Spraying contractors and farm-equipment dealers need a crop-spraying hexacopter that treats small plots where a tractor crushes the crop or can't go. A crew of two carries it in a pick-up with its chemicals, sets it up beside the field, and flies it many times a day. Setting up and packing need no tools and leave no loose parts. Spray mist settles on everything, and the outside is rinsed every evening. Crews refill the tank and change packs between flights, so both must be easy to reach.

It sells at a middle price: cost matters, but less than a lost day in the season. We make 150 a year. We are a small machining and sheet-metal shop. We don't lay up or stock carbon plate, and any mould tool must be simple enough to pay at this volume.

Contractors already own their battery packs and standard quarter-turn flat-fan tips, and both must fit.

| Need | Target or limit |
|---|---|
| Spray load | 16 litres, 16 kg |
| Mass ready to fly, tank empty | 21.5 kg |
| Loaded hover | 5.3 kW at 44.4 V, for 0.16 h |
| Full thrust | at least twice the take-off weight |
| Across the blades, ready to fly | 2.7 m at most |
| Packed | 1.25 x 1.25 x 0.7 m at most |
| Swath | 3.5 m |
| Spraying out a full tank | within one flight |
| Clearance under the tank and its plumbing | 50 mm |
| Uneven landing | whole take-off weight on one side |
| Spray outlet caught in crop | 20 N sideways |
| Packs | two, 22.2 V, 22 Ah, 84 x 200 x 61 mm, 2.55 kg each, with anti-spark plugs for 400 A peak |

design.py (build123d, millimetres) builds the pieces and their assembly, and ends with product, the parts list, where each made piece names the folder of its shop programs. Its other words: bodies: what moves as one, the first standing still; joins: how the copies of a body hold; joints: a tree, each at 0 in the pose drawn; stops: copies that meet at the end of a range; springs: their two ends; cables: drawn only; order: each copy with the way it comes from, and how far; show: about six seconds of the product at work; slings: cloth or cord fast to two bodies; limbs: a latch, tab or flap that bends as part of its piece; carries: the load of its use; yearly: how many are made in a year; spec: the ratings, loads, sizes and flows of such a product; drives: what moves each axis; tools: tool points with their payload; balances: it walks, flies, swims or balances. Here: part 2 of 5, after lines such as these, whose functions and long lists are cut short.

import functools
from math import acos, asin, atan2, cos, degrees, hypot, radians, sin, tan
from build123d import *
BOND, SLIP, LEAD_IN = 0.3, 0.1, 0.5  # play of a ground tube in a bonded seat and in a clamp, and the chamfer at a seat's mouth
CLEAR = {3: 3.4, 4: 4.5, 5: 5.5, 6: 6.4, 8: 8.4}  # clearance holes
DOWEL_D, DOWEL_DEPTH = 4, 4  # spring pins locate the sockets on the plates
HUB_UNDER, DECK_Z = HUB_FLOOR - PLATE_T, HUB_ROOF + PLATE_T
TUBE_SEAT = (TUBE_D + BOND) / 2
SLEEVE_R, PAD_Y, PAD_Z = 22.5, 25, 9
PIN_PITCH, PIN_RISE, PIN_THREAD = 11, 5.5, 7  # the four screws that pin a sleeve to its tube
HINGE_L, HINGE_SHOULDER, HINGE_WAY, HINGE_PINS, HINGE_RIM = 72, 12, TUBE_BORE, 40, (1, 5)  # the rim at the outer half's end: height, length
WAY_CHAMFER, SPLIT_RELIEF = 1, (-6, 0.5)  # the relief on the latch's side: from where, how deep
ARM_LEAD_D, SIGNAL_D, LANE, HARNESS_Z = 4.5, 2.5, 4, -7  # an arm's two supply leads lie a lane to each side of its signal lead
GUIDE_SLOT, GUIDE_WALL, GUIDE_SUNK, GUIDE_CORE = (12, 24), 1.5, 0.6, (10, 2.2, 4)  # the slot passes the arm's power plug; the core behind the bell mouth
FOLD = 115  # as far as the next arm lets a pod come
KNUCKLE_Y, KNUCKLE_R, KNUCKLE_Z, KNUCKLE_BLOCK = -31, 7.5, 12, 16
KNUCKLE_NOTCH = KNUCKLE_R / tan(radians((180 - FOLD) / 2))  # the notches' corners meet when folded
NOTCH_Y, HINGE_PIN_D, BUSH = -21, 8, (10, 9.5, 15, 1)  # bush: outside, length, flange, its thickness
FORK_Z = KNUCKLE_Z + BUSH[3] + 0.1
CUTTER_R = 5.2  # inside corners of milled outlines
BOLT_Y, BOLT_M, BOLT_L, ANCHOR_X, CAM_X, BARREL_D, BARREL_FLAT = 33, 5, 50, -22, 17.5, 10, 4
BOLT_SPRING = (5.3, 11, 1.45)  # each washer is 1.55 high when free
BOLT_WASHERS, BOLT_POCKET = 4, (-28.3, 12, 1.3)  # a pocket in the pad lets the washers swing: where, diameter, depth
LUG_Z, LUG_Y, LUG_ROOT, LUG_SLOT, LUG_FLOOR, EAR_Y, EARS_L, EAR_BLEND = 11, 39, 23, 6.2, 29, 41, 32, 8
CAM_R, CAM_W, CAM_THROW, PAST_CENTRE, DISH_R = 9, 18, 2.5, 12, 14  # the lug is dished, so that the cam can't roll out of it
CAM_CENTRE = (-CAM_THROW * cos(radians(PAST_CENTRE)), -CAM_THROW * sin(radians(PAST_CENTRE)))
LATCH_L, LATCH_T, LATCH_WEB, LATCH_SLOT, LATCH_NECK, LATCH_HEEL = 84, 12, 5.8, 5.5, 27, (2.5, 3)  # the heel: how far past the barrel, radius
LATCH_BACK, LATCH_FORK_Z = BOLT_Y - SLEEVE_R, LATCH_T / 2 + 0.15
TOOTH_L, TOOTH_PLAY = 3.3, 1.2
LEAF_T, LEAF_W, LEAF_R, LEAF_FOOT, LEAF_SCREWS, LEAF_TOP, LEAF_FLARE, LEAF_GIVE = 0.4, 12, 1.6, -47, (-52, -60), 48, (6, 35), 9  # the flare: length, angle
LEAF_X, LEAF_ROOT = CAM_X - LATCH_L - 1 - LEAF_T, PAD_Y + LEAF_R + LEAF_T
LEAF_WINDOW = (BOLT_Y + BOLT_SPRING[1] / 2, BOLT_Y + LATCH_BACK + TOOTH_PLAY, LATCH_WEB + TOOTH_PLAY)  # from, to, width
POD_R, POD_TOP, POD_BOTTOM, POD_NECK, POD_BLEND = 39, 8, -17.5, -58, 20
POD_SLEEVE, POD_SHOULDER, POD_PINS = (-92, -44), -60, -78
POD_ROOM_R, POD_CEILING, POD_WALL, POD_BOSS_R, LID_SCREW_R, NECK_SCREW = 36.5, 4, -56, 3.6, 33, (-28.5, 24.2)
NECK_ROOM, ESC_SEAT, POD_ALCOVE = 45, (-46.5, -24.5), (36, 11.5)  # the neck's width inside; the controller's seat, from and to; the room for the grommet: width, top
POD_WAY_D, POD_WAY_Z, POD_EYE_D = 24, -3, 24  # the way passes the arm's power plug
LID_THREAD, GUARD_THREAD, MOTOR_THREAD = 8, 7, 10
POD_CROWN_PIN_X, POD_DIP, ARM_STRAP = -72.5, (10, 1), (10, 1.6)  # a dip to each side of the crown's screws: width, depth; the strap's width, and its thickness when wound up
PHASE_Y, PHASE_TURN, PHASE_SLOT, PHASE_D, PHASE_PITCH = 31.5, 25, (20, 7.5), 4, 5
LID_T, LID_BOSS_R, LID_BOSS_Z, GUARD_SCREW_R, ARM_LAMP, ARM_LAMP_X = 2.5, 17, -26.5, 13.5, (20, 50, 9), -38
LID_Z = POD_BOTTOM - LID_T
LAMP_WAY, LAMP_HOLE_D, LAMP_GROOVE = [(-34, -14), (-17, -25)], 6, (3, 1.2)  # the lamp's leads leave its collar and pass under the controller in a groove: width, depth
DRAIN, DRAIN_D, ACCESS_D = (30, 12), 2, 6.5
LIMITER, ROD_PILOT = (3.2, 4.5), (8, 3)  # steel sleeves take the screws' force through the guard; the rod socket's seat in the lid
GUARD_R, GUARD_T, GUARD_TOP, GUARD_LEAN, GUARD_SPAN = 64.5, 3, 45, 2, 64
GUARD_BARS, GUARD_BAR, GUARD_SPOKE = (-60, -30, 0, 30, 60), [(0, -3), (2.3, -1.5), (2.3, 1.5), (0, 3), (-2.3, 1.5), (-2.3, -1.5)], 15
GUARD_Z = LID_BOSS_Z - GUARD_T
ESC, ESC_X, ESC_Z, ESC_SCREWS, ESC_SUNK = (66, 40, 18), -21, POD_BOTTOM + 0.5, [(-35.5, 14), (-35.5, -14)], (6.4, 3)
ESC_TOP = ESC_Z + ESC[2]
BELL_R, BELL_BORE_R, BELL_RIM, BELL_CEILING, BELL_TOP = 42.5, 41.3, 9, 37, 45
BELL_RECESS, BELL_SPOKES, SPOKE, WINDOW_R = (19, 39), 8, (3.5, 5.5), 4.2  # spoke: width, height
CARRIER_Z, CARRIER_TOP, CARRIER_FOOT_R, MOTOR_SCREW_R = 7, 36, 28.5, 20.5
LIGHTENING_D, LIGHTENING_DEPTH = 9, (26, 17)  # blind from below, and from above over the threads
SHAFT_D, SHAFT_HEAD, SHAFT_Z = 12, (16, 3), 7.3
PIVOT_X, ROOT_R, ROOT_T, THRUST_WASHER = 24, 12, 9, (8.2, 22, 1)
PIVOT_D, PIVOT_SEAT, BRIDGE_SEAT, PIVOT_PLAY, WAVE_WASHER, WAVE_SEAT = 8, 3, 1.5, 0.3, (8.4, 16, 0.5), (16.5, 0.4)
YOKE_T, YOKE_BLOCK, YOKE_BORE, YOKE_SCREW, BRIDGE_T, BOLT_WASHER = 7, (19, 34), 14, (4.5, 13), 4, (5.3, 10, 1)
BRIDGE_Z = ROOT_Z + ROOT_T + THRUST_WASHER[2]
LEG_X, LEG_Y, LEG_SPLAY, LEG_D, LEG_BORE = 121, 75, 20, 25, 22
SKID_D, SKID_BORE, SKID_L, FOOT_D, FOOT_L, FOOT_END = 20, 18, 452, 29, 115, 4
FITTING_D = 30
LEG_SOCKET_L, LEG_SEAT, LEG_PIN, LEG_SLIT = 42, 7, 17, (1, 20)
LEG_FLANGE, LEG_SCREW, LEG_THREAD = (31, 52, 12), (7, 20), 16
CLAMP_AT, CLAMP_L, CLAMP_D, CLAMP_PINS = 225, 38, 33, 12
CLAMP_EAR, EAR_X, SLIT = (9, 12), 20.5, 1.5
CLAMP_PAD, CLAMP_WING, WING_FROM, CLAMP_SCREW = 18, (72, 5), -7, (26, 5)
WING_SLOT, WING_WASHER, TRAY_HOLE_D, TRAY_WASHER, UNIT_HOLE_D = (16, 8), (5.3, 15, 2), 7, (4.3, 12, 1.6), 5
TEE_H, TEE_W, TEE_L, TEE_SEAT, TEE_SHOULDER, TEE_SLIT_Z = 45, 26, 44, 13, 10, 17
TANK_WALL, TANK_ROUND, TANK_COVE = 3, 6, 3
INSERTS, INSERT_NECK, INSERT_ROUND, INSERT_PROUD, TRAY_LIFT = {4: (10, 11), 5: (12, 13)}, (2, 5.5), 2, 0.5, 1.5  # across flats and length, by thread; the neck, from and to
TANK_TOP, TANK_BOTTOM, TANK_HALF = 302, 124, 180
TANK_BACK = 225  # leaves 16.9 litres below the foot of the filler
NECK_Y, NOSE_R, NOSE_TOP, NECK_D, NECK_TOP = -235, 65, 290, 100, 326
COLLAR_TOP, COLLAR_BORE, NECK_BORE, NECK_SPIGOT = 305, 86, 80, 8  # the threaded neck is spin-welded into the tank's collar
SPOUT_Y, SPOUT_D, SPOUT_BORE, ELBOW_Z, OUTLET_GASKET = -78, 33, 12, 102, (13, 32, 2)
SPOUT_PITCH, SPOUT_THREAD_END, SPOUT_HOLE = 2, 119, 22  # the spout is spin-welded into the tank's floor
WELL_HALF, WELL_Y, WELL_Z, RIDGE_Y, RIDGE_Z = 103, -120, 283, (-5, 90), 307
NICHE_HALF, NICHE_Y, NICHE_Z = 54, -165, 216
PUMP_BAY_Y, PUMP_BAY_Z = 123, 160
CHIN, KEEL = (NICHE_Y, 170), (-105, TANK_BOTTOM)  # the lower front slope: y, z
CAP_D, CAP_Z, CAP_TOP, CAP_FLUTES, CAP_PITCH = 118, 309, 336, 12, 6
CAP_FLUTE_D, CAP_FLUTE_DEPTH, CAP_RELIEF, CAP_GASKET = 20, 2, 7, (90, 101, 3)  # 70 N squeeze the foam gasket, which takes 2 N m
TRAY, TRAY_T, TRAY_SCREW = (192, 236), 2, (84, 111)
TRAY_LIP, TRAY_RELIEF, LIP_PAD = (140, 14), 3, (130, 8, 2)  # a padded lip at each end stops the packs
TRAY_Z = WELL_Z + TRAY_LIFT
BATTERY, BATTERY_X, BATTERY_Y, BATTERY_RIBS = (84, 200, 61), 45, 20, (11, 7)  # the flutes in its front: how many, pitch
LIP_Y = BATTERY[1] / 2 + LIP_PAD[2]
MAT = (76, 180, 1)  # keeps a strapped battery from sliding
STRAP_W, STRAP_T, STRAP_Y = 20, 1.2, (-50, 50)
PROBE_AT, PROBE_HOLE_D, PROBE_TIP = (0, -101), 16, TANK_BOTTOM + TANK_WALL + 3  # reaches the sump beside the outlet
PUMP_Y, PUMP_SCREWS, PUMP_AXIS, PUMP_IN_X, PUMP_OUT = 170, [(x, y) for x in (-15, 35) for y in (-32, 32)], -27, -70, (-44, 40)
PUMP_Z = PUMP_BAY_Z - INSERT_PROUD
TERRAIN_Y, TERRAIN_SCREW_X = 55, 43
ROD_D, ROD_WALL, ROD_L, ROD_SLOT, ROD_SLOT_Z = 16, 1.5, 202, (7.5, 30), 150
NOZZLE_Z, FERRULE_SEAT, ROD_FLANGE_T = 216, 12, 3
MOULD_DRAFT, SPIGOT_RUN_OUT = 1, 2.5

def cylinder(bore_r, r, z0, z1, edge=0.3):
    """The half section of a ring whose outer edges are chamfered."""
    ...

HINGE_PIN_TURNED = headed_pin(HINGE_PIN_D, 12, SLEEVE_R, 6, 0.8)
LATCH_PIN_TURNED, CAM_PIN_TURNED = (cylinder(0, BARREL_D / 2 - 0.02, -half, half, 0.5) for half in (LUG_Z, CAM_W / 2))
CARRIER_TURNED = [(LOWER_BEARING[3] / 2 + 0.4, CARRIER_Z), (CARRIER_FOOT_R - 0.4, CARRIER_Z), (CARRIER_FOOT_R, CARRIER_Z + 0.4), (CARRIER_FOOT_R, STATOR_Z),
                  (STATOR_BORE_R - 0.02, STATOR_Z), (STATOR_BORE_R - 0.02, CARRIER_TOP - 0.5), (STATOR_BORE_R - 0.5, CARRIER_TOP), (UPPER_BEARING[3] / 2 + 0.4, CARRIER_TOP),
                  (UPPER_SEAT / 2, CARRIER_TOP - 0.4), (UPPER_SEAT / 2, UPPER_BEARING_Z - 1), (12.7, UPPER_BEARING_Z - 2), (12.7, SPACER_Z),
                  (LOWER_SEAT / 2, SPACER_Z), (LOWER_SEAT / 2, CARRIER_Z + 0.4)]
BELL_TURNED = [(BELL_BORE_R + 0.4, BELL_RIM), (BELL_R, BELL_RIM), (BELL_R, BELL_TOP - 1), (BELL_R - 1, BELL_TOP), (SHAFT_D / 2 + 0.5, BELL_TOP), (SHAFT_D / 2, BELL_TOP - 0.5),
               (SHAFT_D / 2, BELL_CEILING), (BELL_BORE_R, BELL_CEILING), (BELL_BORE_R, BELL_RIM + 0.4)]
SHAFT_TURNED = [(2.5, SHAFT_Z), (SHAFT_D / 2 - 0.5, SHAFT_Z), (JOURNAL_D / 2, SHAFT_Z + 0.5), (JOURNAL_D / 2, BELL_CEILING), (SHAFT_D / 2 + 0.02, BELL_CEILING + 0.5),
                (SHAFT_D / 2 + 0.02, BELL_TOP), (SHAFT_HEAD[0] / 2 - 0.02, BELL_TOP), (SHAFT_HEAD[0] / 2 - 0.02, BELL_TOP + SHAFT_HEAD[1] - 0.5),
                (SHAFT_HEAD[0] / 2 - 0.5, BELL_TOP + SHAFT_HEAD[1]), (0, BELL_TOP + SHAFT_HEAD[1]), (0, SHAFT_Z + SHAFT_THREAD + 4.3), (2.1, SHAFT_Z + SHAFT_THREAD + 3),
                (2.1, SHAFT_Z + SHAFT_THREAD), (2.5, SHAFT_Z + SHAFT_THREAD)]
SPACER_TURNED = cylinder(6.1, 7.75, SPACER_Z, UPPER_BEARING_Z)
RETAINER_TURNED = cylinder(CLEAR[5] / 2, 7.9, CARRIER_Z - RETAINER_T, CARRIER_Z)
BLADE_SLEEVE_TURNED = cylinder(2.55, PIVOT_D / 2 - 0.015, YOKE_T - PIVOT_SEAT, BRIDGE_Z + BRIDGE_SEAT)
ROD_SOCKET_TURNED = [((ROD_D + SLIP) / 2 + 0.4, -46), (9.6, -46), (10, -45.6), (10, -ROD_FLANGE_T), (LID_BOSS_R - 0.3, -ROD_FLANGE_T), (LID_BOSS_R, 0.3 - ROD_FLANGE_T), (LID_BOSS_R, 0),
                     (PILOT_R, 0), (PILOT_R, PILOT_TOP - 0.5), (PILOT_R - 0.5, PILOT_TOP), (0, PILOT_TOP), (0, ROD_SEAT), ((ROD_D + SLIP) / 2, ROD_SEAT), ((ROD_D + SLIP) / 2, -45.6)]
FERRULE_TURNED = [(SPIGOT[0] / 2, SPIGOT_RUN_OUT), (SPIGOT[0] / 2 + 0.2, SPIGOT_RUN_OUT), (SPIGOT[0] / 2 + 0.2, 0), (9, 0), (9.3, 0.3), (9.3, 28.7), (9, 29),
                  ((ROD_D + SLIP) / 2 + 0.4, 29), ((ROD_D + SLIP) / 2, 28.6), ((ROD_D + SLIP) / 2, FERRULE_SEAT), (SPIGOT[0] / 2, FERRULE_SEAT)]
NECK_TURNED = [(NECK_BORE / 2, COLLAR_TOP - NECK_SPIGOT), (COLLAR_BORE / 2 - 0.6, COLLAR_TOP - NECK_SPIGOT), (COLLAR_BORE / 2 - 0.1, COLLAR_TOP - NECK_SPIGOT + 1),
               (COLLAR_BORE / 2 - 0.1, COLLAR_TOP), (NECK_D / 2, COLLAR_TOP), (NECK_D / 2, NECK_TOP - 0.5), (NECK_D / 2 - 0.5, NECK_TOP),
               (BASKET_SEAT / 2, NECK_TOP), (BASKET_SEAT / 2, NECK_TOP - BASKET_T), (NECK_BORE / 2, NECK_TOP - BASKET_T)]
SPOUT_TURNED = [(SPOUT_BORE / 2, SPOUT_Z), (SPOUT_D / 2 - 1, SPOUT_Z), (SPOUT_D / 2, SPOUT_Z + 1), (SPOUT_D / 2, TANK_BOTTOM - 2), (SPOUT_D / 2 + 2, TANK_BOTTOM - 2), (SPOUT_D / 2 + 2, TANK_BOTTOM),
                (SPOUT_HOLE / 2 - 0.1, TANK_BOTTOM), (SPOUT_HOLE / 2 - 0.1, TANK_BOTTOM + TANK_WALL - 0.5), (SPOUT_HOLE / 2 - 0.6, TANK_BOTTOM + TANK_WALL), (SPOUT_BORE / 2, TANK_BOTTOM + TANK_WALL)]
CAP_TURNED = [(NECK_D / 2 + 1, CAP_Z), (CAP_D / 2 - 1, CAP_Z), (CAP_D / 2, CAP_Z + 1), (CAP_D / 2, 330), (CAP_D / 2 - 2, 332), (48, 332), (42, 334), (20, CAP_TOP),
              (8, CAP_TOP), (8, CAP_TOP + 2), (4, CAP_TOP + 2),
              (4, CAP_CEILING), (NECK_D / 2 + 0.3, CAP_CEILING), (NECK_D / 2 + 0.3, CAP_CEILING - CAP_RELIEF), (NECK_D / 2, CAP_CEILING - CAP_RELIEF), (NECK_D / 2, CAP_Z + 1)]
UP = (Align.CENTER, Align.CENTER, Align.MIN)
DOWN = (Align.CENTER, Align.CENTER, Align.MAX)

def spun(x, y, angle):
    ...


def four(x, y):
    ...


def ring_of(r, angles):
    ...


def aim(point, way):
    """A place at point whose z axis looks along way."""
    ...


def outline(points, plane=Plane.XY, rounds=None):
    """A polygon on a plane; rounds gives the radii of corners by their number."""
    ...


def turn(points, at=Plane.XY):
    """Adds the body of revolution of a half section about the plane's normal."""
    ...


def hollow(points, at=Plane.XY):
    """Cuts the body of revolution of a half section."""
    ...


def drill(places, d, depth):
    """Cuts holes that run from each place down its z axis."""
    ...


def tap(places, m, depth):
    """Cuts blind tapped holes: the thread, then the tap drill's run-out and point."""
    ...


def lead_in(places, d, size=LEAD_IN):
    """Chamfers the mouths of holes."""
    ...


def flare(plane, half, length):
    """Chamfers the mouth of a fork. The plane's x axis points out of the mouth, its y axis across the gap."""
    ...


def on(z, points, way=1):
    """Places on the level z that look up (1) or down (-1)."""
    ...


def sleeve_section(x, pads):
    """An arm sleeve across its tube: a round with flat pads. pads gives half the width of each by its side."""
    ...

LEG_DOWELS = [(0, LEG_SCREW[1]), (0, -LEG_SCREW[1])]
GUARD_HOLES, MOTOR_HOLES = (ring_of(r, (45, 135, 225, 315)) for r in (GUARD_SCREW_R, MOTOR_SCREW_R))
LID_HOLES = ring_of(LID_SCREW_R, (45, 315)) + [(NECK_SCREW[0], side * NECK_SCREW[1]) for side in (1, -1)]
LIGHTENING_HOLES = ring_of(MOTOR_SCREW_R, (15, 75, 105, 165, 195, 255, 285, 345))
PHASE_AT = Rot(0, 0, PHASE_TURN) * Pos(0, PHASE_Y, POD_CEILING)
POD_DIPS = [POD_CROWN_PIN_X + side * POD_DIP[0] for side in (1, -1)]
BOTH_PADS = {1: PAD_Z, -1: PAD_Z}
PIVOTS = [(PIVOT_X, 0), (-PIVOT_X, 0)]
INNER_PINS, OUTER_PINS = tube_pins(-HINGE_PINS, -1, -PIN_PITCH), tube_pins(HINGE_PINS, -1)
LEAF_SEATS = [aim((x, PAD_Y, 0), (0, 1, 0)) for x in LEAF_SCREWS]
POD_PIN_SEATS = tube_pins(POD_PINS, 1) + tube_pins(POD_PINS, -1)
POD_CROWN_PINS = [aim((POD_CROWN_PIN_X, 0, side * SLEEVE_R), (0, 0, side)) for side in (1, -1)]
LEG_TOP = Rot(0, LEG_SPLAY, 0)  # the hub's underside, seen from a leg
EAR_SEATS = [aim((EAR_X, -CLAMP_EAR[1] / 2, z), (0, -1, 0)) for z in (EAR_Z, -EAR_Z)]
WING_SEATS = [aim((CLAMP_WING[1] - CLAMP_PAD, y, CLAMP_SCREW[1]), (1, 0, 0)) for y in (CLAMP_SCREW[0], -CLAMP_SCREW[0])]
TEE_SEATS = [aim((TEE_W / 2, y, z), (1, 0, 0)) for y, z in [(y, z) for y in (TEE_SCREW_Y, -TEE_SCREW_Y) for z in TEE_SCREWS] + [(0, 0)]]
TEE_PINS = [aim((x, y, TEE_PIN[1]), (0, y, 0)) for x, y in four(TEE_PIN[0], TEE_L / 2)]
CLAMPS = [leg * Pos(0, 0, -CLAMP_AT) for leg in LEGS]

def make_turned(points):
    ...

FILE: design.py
def hinge_blank(side, pads, lug, lug_l):
    """What both hinge halves share. side: the way the sleeve runs from the split; lug: the latch side's plan, a line from the split on; lug_l: where it ends."""
    outside, inside, way = KNUCKLE_Y - KNUCKLE_R, KNUCKLE_Y + KNUCKLE_R, HINGE_WAY / 2
    with BuildSketch() as plan:
        with BuildLine():
            Polyline(lug @ 0, (0, inside), (-KNUCKLE_R, inside), (-KNUCKLE_R, outside), (HINGE_L, outside), (HINGE_L, (lug @ 1).Y), lug @ 1)
            add(lug)
        make_face()
        for y, r in ((inside, 4), (outside, 7)):
            fillet(plan.vertices().sort_by_distance((-KNUCKLE_R, y, 0))[0], r)
    with BuildSketch(Plane.YZ) as ears:
        Circle(SLEEVE_R)
        Rectangle(EAR_Y, 2 * LUG_Z, align=(Align.MIN, Align.CENTER))
        fillet(ears.vertices().filter_by(lambda v: 0 < v.X < SLEEVE_R and abs(v.Y) > 1), EAR_BLEND)
    with BuildPart() as half:
        extrude(sleeve_section(0, pads), HINGE_L, dir=(1, 0, 0))
        extrude(ears.sketch, lug_l, dir=(1, 0, 0))
        with Locations((KNUCKLE_BLOCK, 0, 0)):
            Box(KNUCKLE_BLOCK + KNUCKLE_R, -outside, 2 * SLEEVE_R, align=(Align.MAX, Align.MAX, Align.CENTER))
        extrude(plan.sketch, HINGE_L, both=True, mode=Mode.INTERSECT)
        hollow([(0, 0), (way + WAY_CHAMFER, 0), (way, WAY_CHAMFER), (way, HINGE_SHOULDER), (TUBE_SEAT, HINGE_SHOULDER), (TUBE_SEAT, HINGE_L - LEAD_IN), (TUBE_SEAT + LEAD_IN, HINGE_L),
                (0, HINGE_L)], Plane.YZ)
        if side < 0:
            mirror(about=Plane.YZ, mode=Mode.REPLACE)
    return half.part


def make_inner_hinge():
    x = -ANCHOR_X
    with BuildLine() as ears:
        FilletPolyline((0, PAD_Y), (x - 13, PAD_Y), (x - 7, EAR_Y), (x + 7, EAR_Y), (EARS_L + 4, BOLT_Y - 3), radius=CUTTER_R)
    with BuildPart() as half:
        add(hinge_blank(-1, {-1: PAD_Z, 1: LEAF_W / 2}, ears.wire(), EARS_L))
        with BuildSketch(Plane.YZ.offset(-KNUCKLE_NOTCH)):  # the fork for the other half's knuckle
            with Locations((NOTCH_Y, 0)):
                RectangleRounded(30, 2 * FORK_Z, 3.2, align=(Align.MAX, Align.CENTER))
        extrude(amount=30, mode=Mode.SUBTRACT)
        flare(Plane.XZ.shift_origin((KNUCKLE_R, 0, 0)).offset(-KNUCKLE_Y), FORK_Z, 2 * KNUCKLE_R)
        Box(2 * SPLIT_RELIEF[1], 2 * EAR_Y, 2 * FORK_Z, mode=Mode.SUBTRACT)
        with Locations((0, PAD_Y, 0)):  # the fork for the bolt and the lever
            Box(HINGE_L, 20, 2 * LATCH_FORK_Z, align=(Align.MAX, Align.MIN, Align.CENTER), mode=Mode.SUBTRACT)
        flare(Plane.YZ.shift_origin((0, EAR_Y, 0)).offset(ANCHOR_X), LATCH_FORK_Z, 14)
        drill(on(SLEEVE_R, [(0, KNUCKLE_Y)]), HINGE_PIN_D, 2 * SLEEVE_R)
        drill(on(SLEEVE_R, [(ANCHOR_X, BOLT_Y)]), BARREL_D, 2 * SLEEVE_R)
        drill([aim((BOLT_POCKET[0], PAD_Y, 0), (0, 1, 0))], *BOLT_POCKET[1:])
        drill(INNER_PINS + LEAF_SEATS, 3, PIN_THREAD)
    return half.part


def dish(y):
    """A point of the lug's dished face."""
    x0, y0 = CAM_X + CAM_CENTRE[0] + DISH_R - CAM_R, BOLT_Y + CAM_CENTRE[1]
    return (x0 - DISH_R * cos(asin((y - y0) / DISH_R)), y)


def rim_section(x):
    with BuildSketch(Plane.YZ.offset(x)) as sketch:
        add(Plane.YZ.to_local_coords(sleeve_section(0, {-1: PAD_Z})))
        offset(amount=HINGE_RIM[0])
        Circle(SLEEVE_R - 1, mode=Mode.SUBTRACT)
    return sketch.sketch


def make_outer_hinge():
    relief_y, relief = SPLIT_RELIEF
    with BuildLine() as lug:
        Polyline((0, relief_y), (relief, relief_y + 4), (relief, LUG_Y - 2), (relief + 2, LUG_Y), dish(LUG_Y))
        ThreePointArc(dish(LUG_Y), dish(BOLT_Y), dish(LUG_ROOT))
        Line(dish(LUG_ROOT), (EARS_L, LUG_ROOT))
        fillet(lug.vertices().sort_by_distance((*dish(LUG_ROOT), 0))[0], CUTTER_R)
    with BuildPart() as half:
        add(hinge_blank(1, {-1: PAD_Z}, lug.wire(), KNUCKLE_BLOCK))
        extrude(rim_section(HINGE_L - HINGE_RIM[1]), HINGE_RIM[1], dir=(1, 0, 0))
        with BuildSketch(Plane.YZ.offset(KNUCKLE_BLOCK)):  # room for the other half's fork
            with Locations((NOTCH_Y, KNUCKLE_Z)):
                RectangleRounded(30, 30, 3.2, align=(Align.MAX, Align.MIN))
            mirror(about=Plane.XZ)
        extrude(amount=-30, mode=Mode.SUBTRACT)
        with Locations((0, LUG_FLOOR, 0)):  # the bolt dips into this slot as the cam turns
            Box(KNUCKLE_BLOCK, 20, LUG_SLOT, align=(Align.MIN, Align.MIN, Align.CENTER), mode=Mode.SUBTRACT)
        drill(on(SLEEVE_R, [(0, KNUCKLE_Y)]), BUSH[0], 2 * SLEEVE_R)
        drill(OUTER_PINS, 3, PIN_THREAD)
    return half.part


WEB_Y = BOLT_M / 2 + 0.2
BOLT_DIP = degrees(asin((BOLT_Y - BOLT_M / 2 - LUG_FLOOR) / (dish(LUG_FLOOR)[0] - ANCHOR_X)))


def make_latch():
    """Drawn shut, about its barrel. Its web passes the lug's slot above the bolt, and its tail rests on the bolt's washers."""
    under, heel, tip = BOLT_SPRING[1] / 2, sum(LATCH_HEEL), -LATCH_L - TOOTH_L
    web = [(-LATCH_NECK - 4, under), (5 - LATCH_NECK, WEB_Y), (heel, WEB_Y), (heel, LATCH_BACK), (-LATCH_NECK - 4, LATCH_BACK)]
    with BuildPart() as latch:
        with Locations(CAM_CENTRE):
            Cylinder(CAM_R, CAM_W)
        with Locations((0, WEB_Y, 0)):
            Box(4 * CAM_R, 2 * CAM_R, LATCH_SLOT, align=(Align.CENTER, Align.MAX, Align.CENTER), mode=Mode.SUBTRACT)
        extrude(outline(web, rounds={3: LATCH_HEEL[1]}), LATCH_WEB / 2, both=True)
        extrude(outline([(-LATCH_L, under), (-LATCH_NECK, under), (-LATCH_NECK, LATCH_BACK), (-LATCH_L, LATCH_BACK)]), LATCH_T / 2, both=True)
        extrude(outline([(-LATCH_L, under), (-LATCH_L, LATCH_BACK), (tip, LATCH_BACK), (tip, under + TOOTH_L)]), LATCH_WEB / 2, both=True)
        drill(on(CAM_W / 2, [(0, 0)]), BARREL_D, CAM_W)
    return latch.part


def make_hinge_pin():
    return make_turned(HINGE_PIN_TURNED)


def make_latch_pin():
    """The bolt's anchor. The washers bear on one flat. With the latch open they draw the lock nut onto the other, which keeps the bolt's setting."""
    with BuildPart() as pin:
        turn(LATCH_PIN_TURNED)
        with GridLocations(2 * BARREL_FLAT + 2, 0, 2, 1):
            Box(2, BARREL_D, 2 * LATCH_FORK_Z, mode=Mode.SUBTRACT)
        drill([aim((BARREL_FLAT, 0, 0), (1, 0, 0))], BOLT_M + 0.1, BARREL_D)
    return pin.part


def make_cam_pin():
    with BuildPart() as pin:
        turn(CAM_PIN_TURNED)
        drill([aim((BARREL_D / 2, 0, 0), (1, 0, 0))], BOLT_M, BARREL_D)
    return pin.part


def make_latch_spring():
    """The leaf that catches the lever's tooth. The tooth pushes its flare aside, and so does a thumb."""
    (length, angle), (low, high, wide), t = LEAF_FLARE, LEAF_WINDOW, LEAF_T
    tip = Vector(LEAF_X, LEAF_TOP) + Vector(spun(0, length, angle))
    side = [(LEAF_FOOT, PAD_Y), (LEAF_FOOT, PAD_Y + t), (LEAF_X + t, PAD_Y + t), (LEAF_X + t, LEAF_TOP + t * tan(radians(angle / 2))), tuple(tip + Vector(spun(t, 0, angle)))[:2],
            tuple(tip)[:2], (LEAF_X, LEAF_TOP), (LEAF_X, PAD_Y)]
    with BuildPart() as leaf:
        extrude(outline(side, rounds={2: LEAF_R, 3: LEAF_R + t, 6: LEAF_R, 7: LEAF_R + t}), LEAF_W / 2, both=True)
        with BuildSketch(Plane.YZ.offset(LEAF_X)):
            with Locations(((low + high) / 2, 0)):
                RectangleRounded(high - low, wide, 0.5)
        extrude(amount=t, mode=Mode.SUBTRACT)
        drill([seat * Pos(0, 0, t) for seat in LEAF_SEATS], CLEAR[3], t)
    return leaf.part


def guide_way():
    """The slot in a lead guide, with its bell mouth."""
    (wide, high), bend = GUIDE_SLOT, 2.5 * ARM_LEAD_D
    mouth = GUIDE_SUNK + bend * sin(radians(FOLD / 2))
    with BuildPart() as room:
        with BuildSketch(Plane.YZ):
            Rectangle(HINGE_WAY, 2 * LANE + ARM_LEAD_D + 1.5)
        extrude(amount=mouth, taper=MOULD_DRAFT)
        with BuildSketch():
            with Locations((mouth, 1 - wide)):
                Rectangle(mouth - GUIDE_SUNK, 1 + bend / 2, align=(Align.MAX, Align.MAX))
            with Locations((mouth, -wide - bend)):
                Circle(bend, mode=Mode.SUBTRACT)
        extrude(amount=high / 2, both=True, mode=Mode.INTERSECT)
        with BuildSketch(Plane.YZ):
            with Locations((-wide / 2, 0)):
                RectangleRounded(wide + 0.5, high + 0.5, 2)
        extrude(amount=HINGE_SHOULDER, taper=MOULD_DRAFT)
    return room.part


def make_lead_guide():
    """Lines a hinge half's way. It keeps the leads on the pin's side, leads them round three times their diameter, and feeds them back into the tube as the arm opens."""
    r, (wide, high), back = HINGE_WAY / 2 - 0.05, GUIDE_SLOT, HINGE_SHOULDER - 0.5
    lip, floor, draft = HINGE_WAY / 2 + WAY_CHAMFER, GUIDE_SUNK + GUIDE_WALL, back * tan(radians(MOULD_DRAFT))
    with BuildPart() as guide:
        turn([(0, GUIDE_SUNK), (lip - GUIDE_SUNK, GUIDE_SUNK), (r, lip - r), (r - draft, back - 0.4), (r - draft - 0.4, back), (0, back)], Plane.YZ)
        with BuildPart(mode=Mode.SUBTRACT):
            turn([(0, floor), (r - GUIDE_WALL - draft, floor), (r - GUIDE_WALL, back), (0, back)], Plane.YZ)
            with BuildSketch(Plane.YZ.offset(floor)):
                with Locations((GUIDE_WALL + draft, 0)):
                    Rectangle(2 * r, high + 2 * (GUIDE_WALL + draft), align=(Align.MAX, Align.CENTER))
            extrude(amount=back, taper=MOULD_DRAFT, mode=Mode.SUBTRACT)
        with BuildSketch(Plane.YZ.offset(back - GUIDE_CORE[2])):
            with Locations((-wide - GUIDE_WALL - GUIDE_CORE[1] / 2, 0)):
                SlotOverall(*GUIDE_CORE[:2], rotation=90)
        extrude(amount=GUIDE_CORE[2], taper=-MOULD_DRAFT, mode=Mode.SUBTRACT)
        add(guide_way(), mode=Mode.SUBTRACT)
    return guide.part


def coil(spring):
    return make_ring(spring["outer"] - 2 * spring["wire"], spring["outer"], spring["fitted_length"])


# ---------------------------------------------------------------- pod, motor and rotor
def pod_plan(z, neck):
    """The pod's outline."""
    with BuildSketch(Plane.XY.offset(z)) as plan:
        Circle(POD_R)
        Rectangle(-neck, 2 * PAD_Y, align=(Align.MAX, Align.CENTER))
        fillet(plan.vertices().filter_by(lambda v: neck + 1 < v.X < 0 and abs(v.Y) > 1), POD_BLEND)
    return plan.sketch


def make_pod():
    with BuildSketch(Plane.XY.offset(POD_BOTTOM)) as room:
        Circle(POD_ROOM_R)
        Rectangle(-POD_WALL, NECK_ROOM, align=(Align.MAX, Align.CENTER))
        with Locations(*LID_HOLES):
            Circle(POD_BOSS_R, mode=Mode.SUBTRACT)
        fillet(room.vertices().filter_by(lambda v: hypot(v.X, v.Y) > POD_ROOM_R - 0.1 and abs(v.Y) > 1), CUTTER_R)
    with BuildSketch(Plane.XY.offset(POD_BOTTOM)) as bay:
        Circle(POD_ROOM_R)
        with Locations((ESC_SEAT[1], 0)):
            Rectangle(2 * POD_R, 2 * POD_R, align=(Align.MIN, Align.CENTER), mode=Mode.INTERSECT)
        with Locations(*LID_HOLES[:2]):
            Circle(POD_BOSS_R, mode=Mode.SUBTRACT)
        fillet(bay.vertices().filter_by(lambda v: hypot(v.X, v.Y) > POD_ROOM_R - 0.1 and abs(v.Y) > 1), CUTTER_R)
    with BuildPart() as pod:
        extrude(sleeve_section(POD_SLEEVE[0], BOTH_PADS), POD_SLEEVE[1] - POD_SLEEVE[0], dir=(1, 0, 0))
        with Locations((POD_NECK, 0, POD_BOTTOM)):
            Box(POD_R, 2 * POD_R, POD_R, align=(Align.MIN, Align.CENTER, Align.MAX), mode=Mode.SUBTRACT)
        extrude(pod_plan(POD_BOTTOM, POD_NECK), POD_TOP - POD_BOTTOM)
        with Locations(*[(x, 0, side * SLEEVE_R) for x in POD_DIPS for side in (1, -1)]):
            Box(POD_DIP[0], 2 * SLEEVE_R, 2 * POD_DIP[1], mode=Mode.SUBTRACT)
        hollow([(0, POD_SLEEVE[0]), (TUBE_SEAT + LEAD_IN, POD_SLEEVE[0]), (TUBE_SEAT, POD_SLEEVE[0] + LEAD_IN), (TUBE_SEAT, POD_SHOULDER), (0, POD_SHOULDER)], Plane.YZ)
        extrude(room.sketch, ESC_TOP - POD_BOTTOM, dir=(0, 0, 1), mode=Mode.SUBTRACT)
        extrude(bay.sketch, POD_CEILING - POD_BOTTOM, dir=(0, 0, 1), mode=Mode.SUBTRACT)
        with BuildSketch(Plane.XY.offset(ESC_TOP)):
            with Locations((POD_WALL, 0)):
                RectangleRounded(ESC_SEAT[0] - POD_WALL, POD_ALCOVE[0], 4.2, align=(Align.MIN, Align.CENTER))
        extrude(amount=POD_ALCOVE[1] - ESC_TOP, mode=Mode.SUBTRACT)
        drill([aim((POD_SHOULDER, 0, POD_WAY_Z), (-1, 0, 0))], POD_WAY_D, POD_WALL - POD_SHOULDER + 0.5)
        drill(on(POD_TOP, [(0, 0)]), 2 * CARRIER_FOOT_R + 0.1, POD_TOP - CARRIER_Z)
        drill(on(POD_TOP, [(0, 0)]), POD_EYE_D, POD_TOP - POD_CEILING)
        drill(on(POD_TOP, MOTOR_HOLES), CLEAR[4], POD_TOP - POD_CEILING)
        drill(on(POD_TOP, ESC_SCREWS), 3, POD_TOP - ESC_TOP)
        with BuildSketch(Plane(PHASE_AT)):  # the motor's three plugs pass it one by one
            SlotOverall(*PHASE_SLOT)
        extrude(amount=POD_TOP - POD_CEILING, mode=Mode.SUBTRACT)
        tap(on(POD_BOTTOM, LID_HOLES, -1), 3, LID_THREAD)
        drill(POD_PIN_SEATS + POD_CROWN_PINS, 3, PIN_THREAD)
    return pod.part


def make_pod_lid():
    with BuildPart() as lid:
        extrude(pod_plan(LID_Z, POD_NECK + 0.2), LID_T)
        with Locations((0, 0, LID_BOSS_Z)):
            Cylinder(LID_BOSS_R, LID_Z - LID_BOSS_Z, align=UP)
        with BuildSketch(Plane.XY.offset(POD_BOTTOM)):
            SlotArc(Edge.make_line(*LAMP_WAY), LAMP_GROOVE[0])
        extrude(amount=-LAMP_GROOVE[1], mode=Mode.SUBTRACT)
        drill(on(POD_BOTTOM, LID_HOLES), CLEAR[3], LID_T)
        drill(on(POD_BOTTOM, LAMP_WAY[:1]), LAMP_HOLE_D, LID_T)
        drill(on(POD_BOTTOM, [DRAIN]), DRAIN_D, LID_T)
        drill(on(LID_BOSS_Z, [(0, 0)], -1), *ROD_PILOT)
        tap(on(LID_BOSS_Z, GUARD_HOLES, -1), 3, GUARD_THREAD)
    return lid.part


def guard_r(z):
    """The cone that the guard's bars lie on, and on which its mould shuts."""
    return GUARD_R + (z - GUARD_Z) * tan(radians(GUARD_LEAN))


def make_guard():
    under, span = GUARD_TOP - GUARD_T, Plane.XZ.rotated((0, 0, -GUARD_SPAN))
    with BuildPart() as guard:
        with BuildSketch(Plane.XY.offset(GUARD_Z)):
            Circle(LID_BOSS_R + 1)
            with PolarLocations(0, 3, -45, 135):
                Rectangle(GUARD_R - 4, GUARD_SPOKE, align=(Align.MIN, Align.CENTER))
        extrude(amount=GUARD_T)
        revolve(outline([(GUARD_R - 8, GUARD_Z), (GUARD_R, GUARD_Z), (guard_r(LID_BOSS_Z), LID_BOSS_Z), (GUARD_R - 7.9, LID_BOSS_Z)], span), Axis.Z, 2 * GUARD_SPAN)
        revolve(outline([(guard_r(under), under), (GUARD_R + 7.5, under), (GUARD_R + 7.5, GUARD_TOP), (guard_r(GUARD_TOP), GUARD_TOP)], span), Axis.Z, 2 * GUARD_SPAN)
        for angle in GUARD_BARS:
            with BuildSketch(Plane.XY.offset(GUARD_Z)):
                with Locations(spun(GUARD_R, 0, angle)):
                    Polygon(*GUARD_BAR, align=None, rotation=angle)
            lean = Vector(*spun(guard_r(GUARD_TOP) - GUARD_R, 0, angle), GUARD_TOP - GUARD_Z)
            extrude(amount=lean.length, dir=lean.normalized())
        drill(on(LID_BOSS_Z, GUARD_HOLES), LIMITER[1], GUARD_T)
        drill(on(LID_BOSS_Z, [(0, 0)]), CLEAR[8], GUARD_T)
        drill(on(LID_BOSS_Z, LID_HOLES[:2]), ACCESS_D, GUARD_T)  # the lid comes off with guard and drop rod on it
    return guard.part


LIGHTENING_SEATS = (on(CARRIER_Z, LIGHTENING_HOLES, -1), on(CARRIER_TOP, MOTOR_HOLES))


def make_stator_carrier():
    with BuildPart() as carrier:
        turn(CARRIER_TURNED)
        tap(on(CARRIER_Z, MOTOR_HOLES, -1), 4, MOTOR_THREAD)
        for seats, depth in zip(LIGHTENING_SEATS, LIGHTENING_DEPTH):
            drill(seats, LIGHTENING_D, depth)
            with Locations(*[seat * Pos(0, 0, -depth) for seat in seats]):  # the drill's point
                Cone(0, LIGHTENING_D / 2, 0.18 * LIGHTENING_D, align=DOWN, mode=Mode.SUBTRACT)
    return carrier.part


def make_bell():
    with BuildPart() as bell:
        turn(BELL_TURNED)
        with BuildSketch(Plane.XY.offset(BELL_CEILING)):
            Circle(BELL_RECESS[1])
            Circle(BELL_RECESS[0], mode=Mode.SUBTRACT)
        extrude(amount=BELL_TOP - SPOKE[1] - BELL_CEILING, mode=Mode.SUBTRACT)
        with BuildSketch(Plane.XY.offset(BELL_CEILING)) as windows:
            Circle(BELL_RECESS[1])
            Circle(BELL_RECESS[0], mode=Mode.SUBTRACT)
            with PolarLocations(0, BELL_SPOKES, 180 / BELL_SPOKES):
                Rectangle(BELL_R, SPOKE[0], align=(Align.MIN, Align.CENTER), mode=Mode.SUBTRACT)
            fillet(windows.vertices().filter_by(lambda v: abs(v.Y) > 0.01), WINDOW_R)
        extrude(amount=BELL_TOP - BELL_CEILING, mode=Mode.SUBTRACT)
        drill(on(BELL_TOP, four(*YOKE_SCREW)), 4, BELL_TOP - BELL_CEILING)
    return bell.part


def make_motor_shaft():
    return make_turned(SHAFT_TURNED)


def make_bearing_spacer():
    return make_turned(SPACER_TURNED)


def make_shaft_retainer():
    return make_turned(RETAINER_TURNED)


def yoke_plan():
    end, waist = PIVOT_X + ROOT_R, YOKE_BLOCK[1] / 2 + 2
    return outline([(end, -8), (end, 8), (11, waist), (-11, waist), (-end, 8), (-end, -8), (-11, -waist), (11, -waist)], rounds=dict.fromkeys(range(8), 7))


def make_yoke():
    with BuildPart() as yoke:
        extrude(yoke_plan(), YOKE_T)
        Box(*YOKE_BLOCK, BRIDGE_Z, align=UP)
        drill(on(0, [(0, 0)], -1), SHAFT_HEAD[0], SHAFT_HEAD[1] + 0.5)
        drill(on(BRIDGE_Z, [(0, 0)]), YOKE_BORE, BRIDGE_Z)
        drill(on(BRIDGE_Z, four(*YOKE_SCREW)), CLEAR[4], BRIDGE_Z)
        drill(on(YOKE_T, PIVOTS), CLEAR[5], YOKE_T)
        drill(on(YOKE_T, PIVOTS), PIVOT_D, PIVOT_SEAT)
        drill(on(YOKE_T, PIVOTS), *WAVE_SEAT)
    return yoke.part

def make_blade_sleeve():
    return make_turned(BLADE_SLEEVE_TURNED)


def make_yoke_bridge():
    with BuildPart() as bridge:
        extrude(yoke_plan(), BRIDGE_T)
        drill(on(BRIDGE_T, four(*YOKE_SCREW)), CLEAR[4], BRIDGE_T)
        drill(on(BRIDGE_T, PIVOTS), CLEAR[5], BRIDGE_T)
        drill(on(0, PIVOTS, -1), PIVOT_D, BRIDGE_SEAT)
    return bridge.part


# ---------------------------------------------------------------- legs
def make_leg_socket():
    with BuildPart() as socket:
        with BuildSketch(Plane.XY.offset(-LEG_FLANGE[2])):
            RectangleRounded(LEG_FLANGE[0], LEG_FLANGE[1], 5)
        extrude(amount=2 * LEG_FLANGE[2])
        split(bisect_by=Plane(LEG_TOP), keep=Keep.BOTTOM)
        with Locations((0, 0, -LEG_SOCKET_L)):
            Cylinder(FITTING_D / 2, LEG_SOCKET_L - LEG_FLANGE[2], align=UP)
            Box(LEG_SLIT[0], 2 * FITTING_D, LEG_SLIT[1], align=UP, mode=Mode.SUBTRACT)
        drill(on(-LEG_SOCKET_L, [(0, 0)], -1), LEG_D + BOND, LEG_SOCKET_L - LEG_SEAT)
        lead_in(on(-LEG_SOCKET_L, [(0, 0)], -1), LEG_D + BOND)
        drill([LEG_TOP * p for p in on(0, LEG_DOWELS)], DOWEL_D, DOWEL_DEPTH)
        drill([LEG_TOP * p for p in on(0, four(*LEG_SCREW))], 4, LEG_THREAD + 1)
        drill([aim((0, -FITTING_D / 2, -LEG_PIN), (0, -1, 0))], CLEAR[3], FITTING_D)
    return socket.part


def clamp_section(wing):
    """A clamp across its leg, with a wing of that span."""
    with BuildSketch() as section:
        Circle(CLAMP_D / 2)
        Rectangle(EAR_X + CLAMP_EAR[0] / 2, CLAMP_EAR[1], align=(Align.MIN, Align.CENTER))
        if wing:
            with Locations((-CLAMP_PAD, 0)):
                Rectangle(CLAMP_WING[1], wing, align=(Align.MIN, Align.CENTER))
        fillet(section.vertices().filter_by(lambda v: abs(hypot(v.X, v.Y) - CLAMP_D / 2) < 0.01 and abs(v.Y) > 1), 4.2)
        Circle((LEG_D + SLIP) / 2, mode=Mode.SUBTRACT)
        Rectangle(CLAMP_D, SLIT, align=(Align.MIN, Align.CENTER), mode=Mode.SUBTRACT)
    return section.sketch


def make_tank_clamp():
    with BuildPart() as clamp:
        extrude(clamp_section(0), CLAMP_L / 2, both=True)
        extrude(Pos(0, 0, WING_FROM) * clamp_section(CLAMP_WING[0]), CLAMP_L / 2 - WING_FROM)
        with Locations((CLAMP_D / 2, 0, 0)):  # two ears are left
            Box(20, CLAMP_D, CLAMP_L - 2 * CLAMP_EAR[0], align=(Align.MIN, Align.CENTER, Align.CENTER), mode=Mode.SUBTRACT)
        lead_in(on(CLAMP_L / 2, [(0, 0)]), LEG_D + SLIP)
        drill(EAR_SEATS, CLEAR[3], CLAMP_EAR[1] / 2)
        drill([seat * Pos(0, 0, -CLAMP_EAR[1] / 2) for seat in EAR_SEATS], 3, CLAMP_EAR[1] / 2)
        with BuildSketch(Plane.YZ.offset(-CLAMP_PAD)):
            with Locations(*[(side * CLAMP_SCREW[0], CLAMP_SCREW[1]) for side in (1, -1)]):
                SlotOverall(*WING_SLOT, rotation=90)
        extrude(amount=CLAMP_WING[1], mode=Mode.SUBTRACT)
        drill([aim((0, -CLAMP_D / 2, z), (0, -1, 0)) for z in (CLAMP_PINS, -CLAMP_PINS)], CLEAR[3], CLAMP_D)
    return clamp.part


def make_skid_tee():
    cheek = TEE_W / 2 - 0.05  # the leg's boss runs out into the cheeks
    with BuildPart() as tee:
        with BuildSketch() as boss:
            Rectangle(2 * cheek, FITTING_D + 2)
            Circle(FITTING_D / 2)
            fillet(boss.vertices().filter_by(lambda v: abs(hypot(v.X, v.Y) - FITTING_D / 2) < 0.01 and abs(v.Y) > 1), CUTTER_R)
        extrude(amount=TEE_H)
        with BuildSketch(Plane.XZ):
            with Locations((0, TEE_SHOULDER)):
                with GridLocations(2 * cheek + TEE_W - 0.1, 0, 2, 1):
                    RectangleRounded(TEE_W, TEE_W, CUTTER_R, align=(Align.CENTER, Align.MAX))
        extrude(amount=TEE_L, both=True, mode=Mode.SUBTRACT)
        with BuildSketch(Plane.XZ.offset(-TEE_L / 2)):
            Circle(TEE_W / 2)
            Rectangle(TEE_W, TEE_H, align=(Align.CENTER, Align.MIN))
        extrude(amount=TEE_L)
        drill(on(TEE_H, [(0, 0)]), LEG_D + SLIP, TEE_H - TEE_SEAT)
        lead_in(on(TEE_H, [(0, 0)]), LEG_D + SLIP)
        ends = [aim((0, side * TEE_L / 2, 0), (0, side, 0)) for side in (1, -1)]
        drill(ends[:1], SKID_D + SLIP, TEE_L)
        lead_in(ends, SKID_D + SLIP)
        with Locations((0, 0, TEE_SLIT_Z)):
            Box(SLIT, 2 * TEE_L, TEE_H, align=UP, mode=Mode.SUBTRACT)
        drill(TEE_SEATS, CLEAR[3], TEE_W)
        drill(TEE_PINS, 3, TEE_L / 2)
    return tee.part


def make_skid_sleeve():
    r, grip = FOOT_D / 2, SKID_D / 2 - 0.2
    with BuildPart() as sleeve:
        revolve(outline([(0, -FOOT_END), (r, -FOOT_END), (r, FOOT_L - FOOT_END), (grip, FOOT_L - FOOT_END), (grip, 0), (0, 0)], Plane.XZ, {1: 3.5}), Axis.Z)
    return sleeve.part


# ---------------------------------------------------------------- tank
def flank(z):
    """Half the tank's width where its side runs beside the legs."""
    return LEG_X + (HUB_UNDER - z) * tan(radians(LEG_SPLAY)) - (CLAMP_PAD + INSERT_PROUD) / cos(radians(LEG_SPLAY))


def side_facet(a, b):
    return ((a[0], 0, a[1]), (b[0], 0, b[1]), (a[0], 1, a[1]))


def end_facet(a, b):
    return ((0, *a), (0, *b), (1, *a))


WAIST, KNEE, CREASE = (flank(225), 225), (flank(255), 255), (NOSE_R, -175, 272)
UNDER_NOSE, LOWER_FRONT = end_facet((NECK_Y - NOSE_R, 275), CHIN), end_facet(CHIN, KEEL)
TANK_SIDES = [side_facet((145, TANK_TOP), KNEE), side_facet(KNEE, WAIST), side_facet(WAIST, (WAIST[0], 195)), side_facet((WAIST[0], 195), (73, 131))]
TANK_BODY = TANK_SIDES + [
    side_facet((0, RIDGE_Z), (1, RIDGE_Z)), side_facet((0, TANK_BOTTOM), (1, TANK_BOTTOM)), UNDER_NOSE, LOWER_FRONT,
    ((145, -115, TANK_TOP), (WAIST[0], -115, WAIST[1]), CREASE), ((WAIST[0], -115, WAIST[1]), (WAIST[0], -110, 195), CREASE),
    end_facet((-180, NOSE_TOP), (-162, TANK_TOP)),
    end_facet((TANK_BACK, 0), (TANK_BACK, 1)), end_facet((RIDGE_Y[1], RIDGE_Z), (TANK_BACK, 276)),  # the tail
    ((TANK_HALF, TANK_BACK - 40, 0), (TANK_HALF - 40, TANK_BACK, 0), (TANK_HALF, TANK_BACK - 40, 1))]
JAW, CHIN_HALF, CHEEK_Z = (NOSE_R - 1, NECK_Y, 223), 80, 266
# The chin's flanks stand upright up to the cheeks, so that the tank leaves its mould
TANK_CHIN = [(JAW, (CHIN_HALF, *CHIN), (CHIN_HALF, CHIN[0], 0)), (JAW, (NOSE_R - 1, *CREASE[1:]), (CHIN_HALF, CHIN[0], CHEEK_Z)), side_facet((73, TANK_BOTTOM), (94, 144)),
             side_facet((0, TANK_BOTTOM), (1, TANK_BOTTOM)), side_facet((0, 276), (1, 276)), UNDER_NOSE, LOWER_FRONT, ((60, -45, 0), (94, -95, 0), (60, -45, 1)), end_facet((NECK_Y, 0), (NECK_Y, 1))]


def faceted(facets, inside, inset):
    """The convex body round the point inside that the facets and their mirror images bound, each moved in by inset."""
    with BuildPart() as body:
        Box(900, 900, 900)
        for corners in facets:
            for side in (1, -1):
                a, b, c = (Vector(side * x, y, z) for x, y, z in corners)
                out = (b - a).cross(c - a).normalized()
                out = out if out.dot(a - Vector(inside)) > 0 else -out
                split(bisect_by=Plane(a - out * inset, z_dir=out), keep=Keep.BOTTOM)
    return body.part


def recess(at, size, align):
    """What is taken from the tank's core to leave a recess with coved corners."""
    with BuildPart(mode=Mode.PRIVATE) as room:
        with Locations(at):
            Box(*size, align=(Align.CENTER, *align))
        fillet(room.edges().filter_by(Axis.Z), TANK_ROUND + 3 * TANK_COVE)
        fillet(room.edges().filter_by(Plane.XY), TANK_ROUND + TANK_COVE)
    return room.part


@functools.cache
def tank_core():
    """The tank's shape, smaller all round by the radius of its edges."""
    r = TANK_ROUND
    with BuildPart() as core:
        add(faceted(TANK_BODY, (0, 0, 230), r))
        step = [(RIDGE_Y[0], TANK_TOP - r), (RIDGE_Y[0] + 50, TANK_TOP - r + 50), (-400, TANK_TOP - r + 50), (-400, TANK_TOP - r)]
        extrude(outline(step, Plane.YZ), 200, both=True, mode=Mode.SUBTRACT)  # the shoulders step down ahead of the ridges
        add(faceted(TANK_CHIN, (0, -130, 200), r))
        with BuildPart() as nose:
            with BuildSketch(Plane.XY.offset(NOSE_TOP - r)):
                with Locations((0, NECK_Y)):
                    Circle(NOSE_R - r)
                    Rectangle(2 * (NOSE_R - r), 90, align=(Align.CENTER, Align.MIN))
            extrude(amount=-120)
            add(faceted([UNDER_NOSE], (0, 0, 230), r), mode=Mode.INTERSECT)
        add(recess((0, WELL_Y - r, WELL_Z - r), (2 * (WELL_HALF + r), 400, 80), (Align.MIN, Align.MIN)), mode=Mode.SUBTRACT)  # battery well
        add(recess((0, NICHE_Y + r, NICHE_Z + r), (2 * (NICHE_HALF + r), 150, 100), (Align.MAX, Align.MAX)), mode=Mode.SUBTRACT)  # niche under the nose
        add(recess((0, PUMP_BAY_Y - r, PUMP_BAY_Z + r), (400, 150, 100), (Align.MIN, Align.MAX)), mode=Mode.SUBTRACT)  # pump bay
    return core.part


@functools.cache
def tank_form(inset):
    """The tank as a solid with its collar, its faces moved in by inset."""
    with BuildPart() as form:
        add(tank_core())
        offset(amount=TANK_ROUND - inset, kind=Kind.ARC)
        r, top, foot = NECK_D / 2 - inset, COLLAR_TOP - inset, NOSE_TOP - inset
        collar = [(0, top), (r, top), (r, foot), (NOSE_R - TANK_ROUND - 2, foot), (NOSE_R - TANK_ROUND - 2, foot - 4), (0, foot - 4)]
        revolve(outline(collar, Plane.XZ.offset(-NECK_Y), {2: TANK_COVE + inset}), Axis((0, NECK_Y, 0), (0, 0, 1)))
    return form.part


def on_slope(x, share):
    y, z = (a + (b - a) * share for a, b in zip(CHIN, KEEL))
    return aim((x, y, z), (0, KEEL[1] - CHIN[1], CHIN[0] - KEEL[0]))


TRAY_HOLES = [(x, BATTERY_Y + y) for x, y in four(*TRAY_SCREW)]
PUMP_INSERTS = on(PUMP_Z, [(x, PUMP_Y + y) for x, y in PUMP_SCREWS], -1)
TERRAIN_INSERTS = on(TANK_BOTTOM - INSERT_PROUD, [(TERRAIN_SCREW_X, TERRAIN_Y), (-TERRAIN_SCREW_X, TERRAIN_Y)], -1)
SPARE_INSERTS = [aim((x, NICHE_Y - INSERT_PROUD, 190), (0, -1, 0)) for x in (27, -27)] + [on_slope(x, share) * Pos(0, 0, INSERT_PROUD) for x in (38, -38) for share in (0.18, 0.72)]
SMALL_INSERTS = on(TRAY_Z, TRAY_HOLES) + PUMP_INSERTS + TERRAIN_INSERTS + SPARE_INSERTS
LARGE_INSERTS = [clamp * seat * Pos(0, 0, -CLAMP_WING[1]) for clamp in CLAMPS for seat in WING_SEATS]
INSERT_SEATS = {4: SMALL_INSERTS, 5: LARGE_INSERTS}


def anchor(m, start, cover):
    """An insert's hexagon from that depth on, grown by cover. Its corners are rounded, so that they start no cracks."""
    across, length = INSERTS[m]
    with BuildPart() as body:
        with BuildSketch(Plane.XY.offset(-start)) as plan:
            RegularPolygon(across / 2 + cover, 6, major_radius=False)
            fillet(plan.vertices(), INSERT_ROUND + cover)
        extrude(amount=start - length - cover)
        fillet(body.edges().group_by(Axis.Z)[0], INSERT_ROUND + cover - 0.2)
    return body.part


def insert_form(m):
    """An insert without its thread: a round face, a neck and a hexagon."""
    with BuildPart() as form:
        Cylinder(INSERTS[m][0] / 2, INSERT_NECK[0], align=DOWN)
        Cylinder((m + 3) / 2, INSERT_NECK[1], align=DOWN)
        add(anchor(m, INSERT_NECK[1], 0))
    return form.part


def insert_boss(m):
    """The melt that settles on an insert."""
    return anchor(m, INSERT_NECK[0], TANK_WALL)


def at_inserts(shape):
    return [seat * piece for m, seats in INSERT_SEATS.items() for piece in [shape(m)] for seat in seats]


def make_tank():
    """The melt closes over each insert in a blind boss: no fixing passes the wetted wall."""
    with BuildPart() as tank:
        add(tank_form(0))
        add(tank_form(TANK_WALL), mode=Mode.SUBTRACT)
        add(at_inserts(insert_boss))
        add(at_inserts(insert_form), mode=Mode.SUBTRACT)
        drill(on(COLLAR_TOP, [(0, NECK_Y)]), COLLAR_BORE, TANK_WALL + 1)
        drill(on(TANK_BOTTOM, [(0, SPOUT_Y)], -1), SPOUT_HOLE, 2 * TANK_WALL)
        drill(on(WELL_Z, [PROBE_AT]), PROBE_HOLE_D, 2 * TANK_WALL)
    return tank.part


def make_filler_neck():
    return make_turned(NECK_TURNED)


def make_tank_spout():
    return make_turned(SPOUT_TURNED)


def make_tank_cap():
    with BuildPart() as cap:
        turn(CAP_TURNED)
        drill(on(CAP_TOP, ring_of((CAP_D + CAP_FLUTE_D) / 2 - CAP_FLUTE_DEPTH, range(15, 360, 360 // CAP_FLUTES))), CAP_FLUTE_D, CAP_TOP - CAP_Z)
    return cap.part


def make_cap_gasket():
    return make_ring(*CAP_GASKET)


def make_outlet_gasket():
    return make_ring(*OUTLET_GASKET)


def make_cap_tether():
    """Its large eye is stretched over the tank's collar; the cap turns in the small one, under the breather."""
    with BuildPart() as tether:
        with BuildSketch(Plane.YZ):
            with BuildLine():
                FilletPolyline((-10, CAP_TOP + 0.9), (-18, CAP_TOP + 0.9), (-36, 346), (-64, 342), (-66, COLLAR_TOP - 2), (-50.5, COLLAR_TOP - 2), radius=7)
            trace(line_width=1.5)
        extrude(amount=7.5, both=True)
        turn(cylinder(8.4, 13, CAP_TOP + 0.15, CAP_TOP + 1.65))
        turn(cylinder(NECK_D / 2 - 1, NECK_D / 2 + 1.5, COLLAR_TOP - 8, COLLAR_TOP))
        hollow(cylinder(NECK_D / 2 + 0.8, NECK_D / 2 + 2, COLLAR_TOP - 4.6, COLLAR_TOP - 3.4))
        with Locations((0, -NECK_D / 2 - 0.5, COLLAR_TOP - 8)):  # the lug that the band springs from
            Box(20, 5, 6, align=(Align.CENTER, Align.MAX, Align.MIN))
    return tether.part


def tray_outline():
    """The tray's floor with its four ears, up to where its lips begin to bend."""
    strap_x = BATTERY_X + (BATTERY[0] + STRAP_T) / 2
    with BuildSketch() as tray:
        RectangleRounded(*TRAY, 8)
        with GridLocations(0, 2 * (LIP_Y - 2 * TRAY_T + 20), 1, 2):
            Rectangle(TRAY_LIP[0] + 2 * TRAY_RELIEF, 40, mode=Mode.SUBTRACT)
        Rectangle(TRAY_LIP[0], 2 * (LIP_Y - TRAY_T))
        with Locations(*four(*TRAY_SCREW)):
            Circle(TRAY_HOLE_D / 2, mode=Mode.SUBTRACT)
        with Locations(*[(x, y) for x in (strap_x, -strap_x) for y in STRAP_Y]):
            SlotOverall(STRAP_W + 6, 4, rotation=90, mode=Mode.SUBTRACT)
        for side in (1, -1):
            with Locations(*[(side * 42, y) for y in range(-70, 71, 20)]):
                SlotOverall(66, 12, rotation=side * 25, mode=Mode.SUBTRACT)
    return tray.sketch


def make_battery_tray():
    t, high = TRAY_T, TRAY_LIP[1]
    lip = [(LIP_Y - 2 * t, 0), (LIP_Y + t, 0), (LIP_Y + t, high), (LIP_Y, high), (LIP_Y, t), (LIP_Y - 2 * t, t)]
    with BuildPart() as tray:
        extrude(tray_outline(), t)
        for side in (1, -1):
            extrude(outline([(side * y, z) for y, z in lip], Plane.YZ, {1: 2 * t, 4: t}), TRAY_LIP[0] / 2, both=True)
    return tray.part


def make_lip_pad():
    with BuildPart() as pad:
        with BuildSketch():
            RectangleRounded(*LIP_PAD[:2], 2)
        extrude(amount=LIP_PAD[2])
    return pad.part


def make_battery_mat():
    with BuildPart() as mat:
        with BuildSketch():
            RectangleRounded(*MAT[:2], 5)
        extrude(amount=MAT[2])
    return mat.part


# ---------------------------------------------------------------- drop rod and nozzle
def make_rod_socket():
    with BuildPart() as socket:
        turn(ROD_SOCKET_TURNED)
        drill(on(0, GUARD_HOLES), CLEAR[3], ROD_FLANGE_T)
    return socket.part


def make_drop_rod():
    with BuildPart() as rod:
        add(make_ring(ROD_D - 2 * ROD_WALL, ROD_D, ROD_L))
        with BuildSketch(Plane.YZ):  # the hose enters here
            with Locations((0, ROD_SLOT_Z)):
                SlotOverall(ROD_SLOT[1], ROD_SLOT[0], rotation=90)
        extrude(amount=ROD_D, mode=Mode.SUBTRACT)
    return rod.part


def make_rod_ferrule():
    return make_turned(FERRULE_TURNED)


# ---------------------------------------------------------------- standard parts
def make_ring(bore, d, high):
    with BuildPart() as ring:
        with BuildSketch():
            Circle(d / 2)
            if bore:
                Circle(bore / 2, mode=Mode.SUBTRACT)
        extrude(amount=high)
    return ring.part
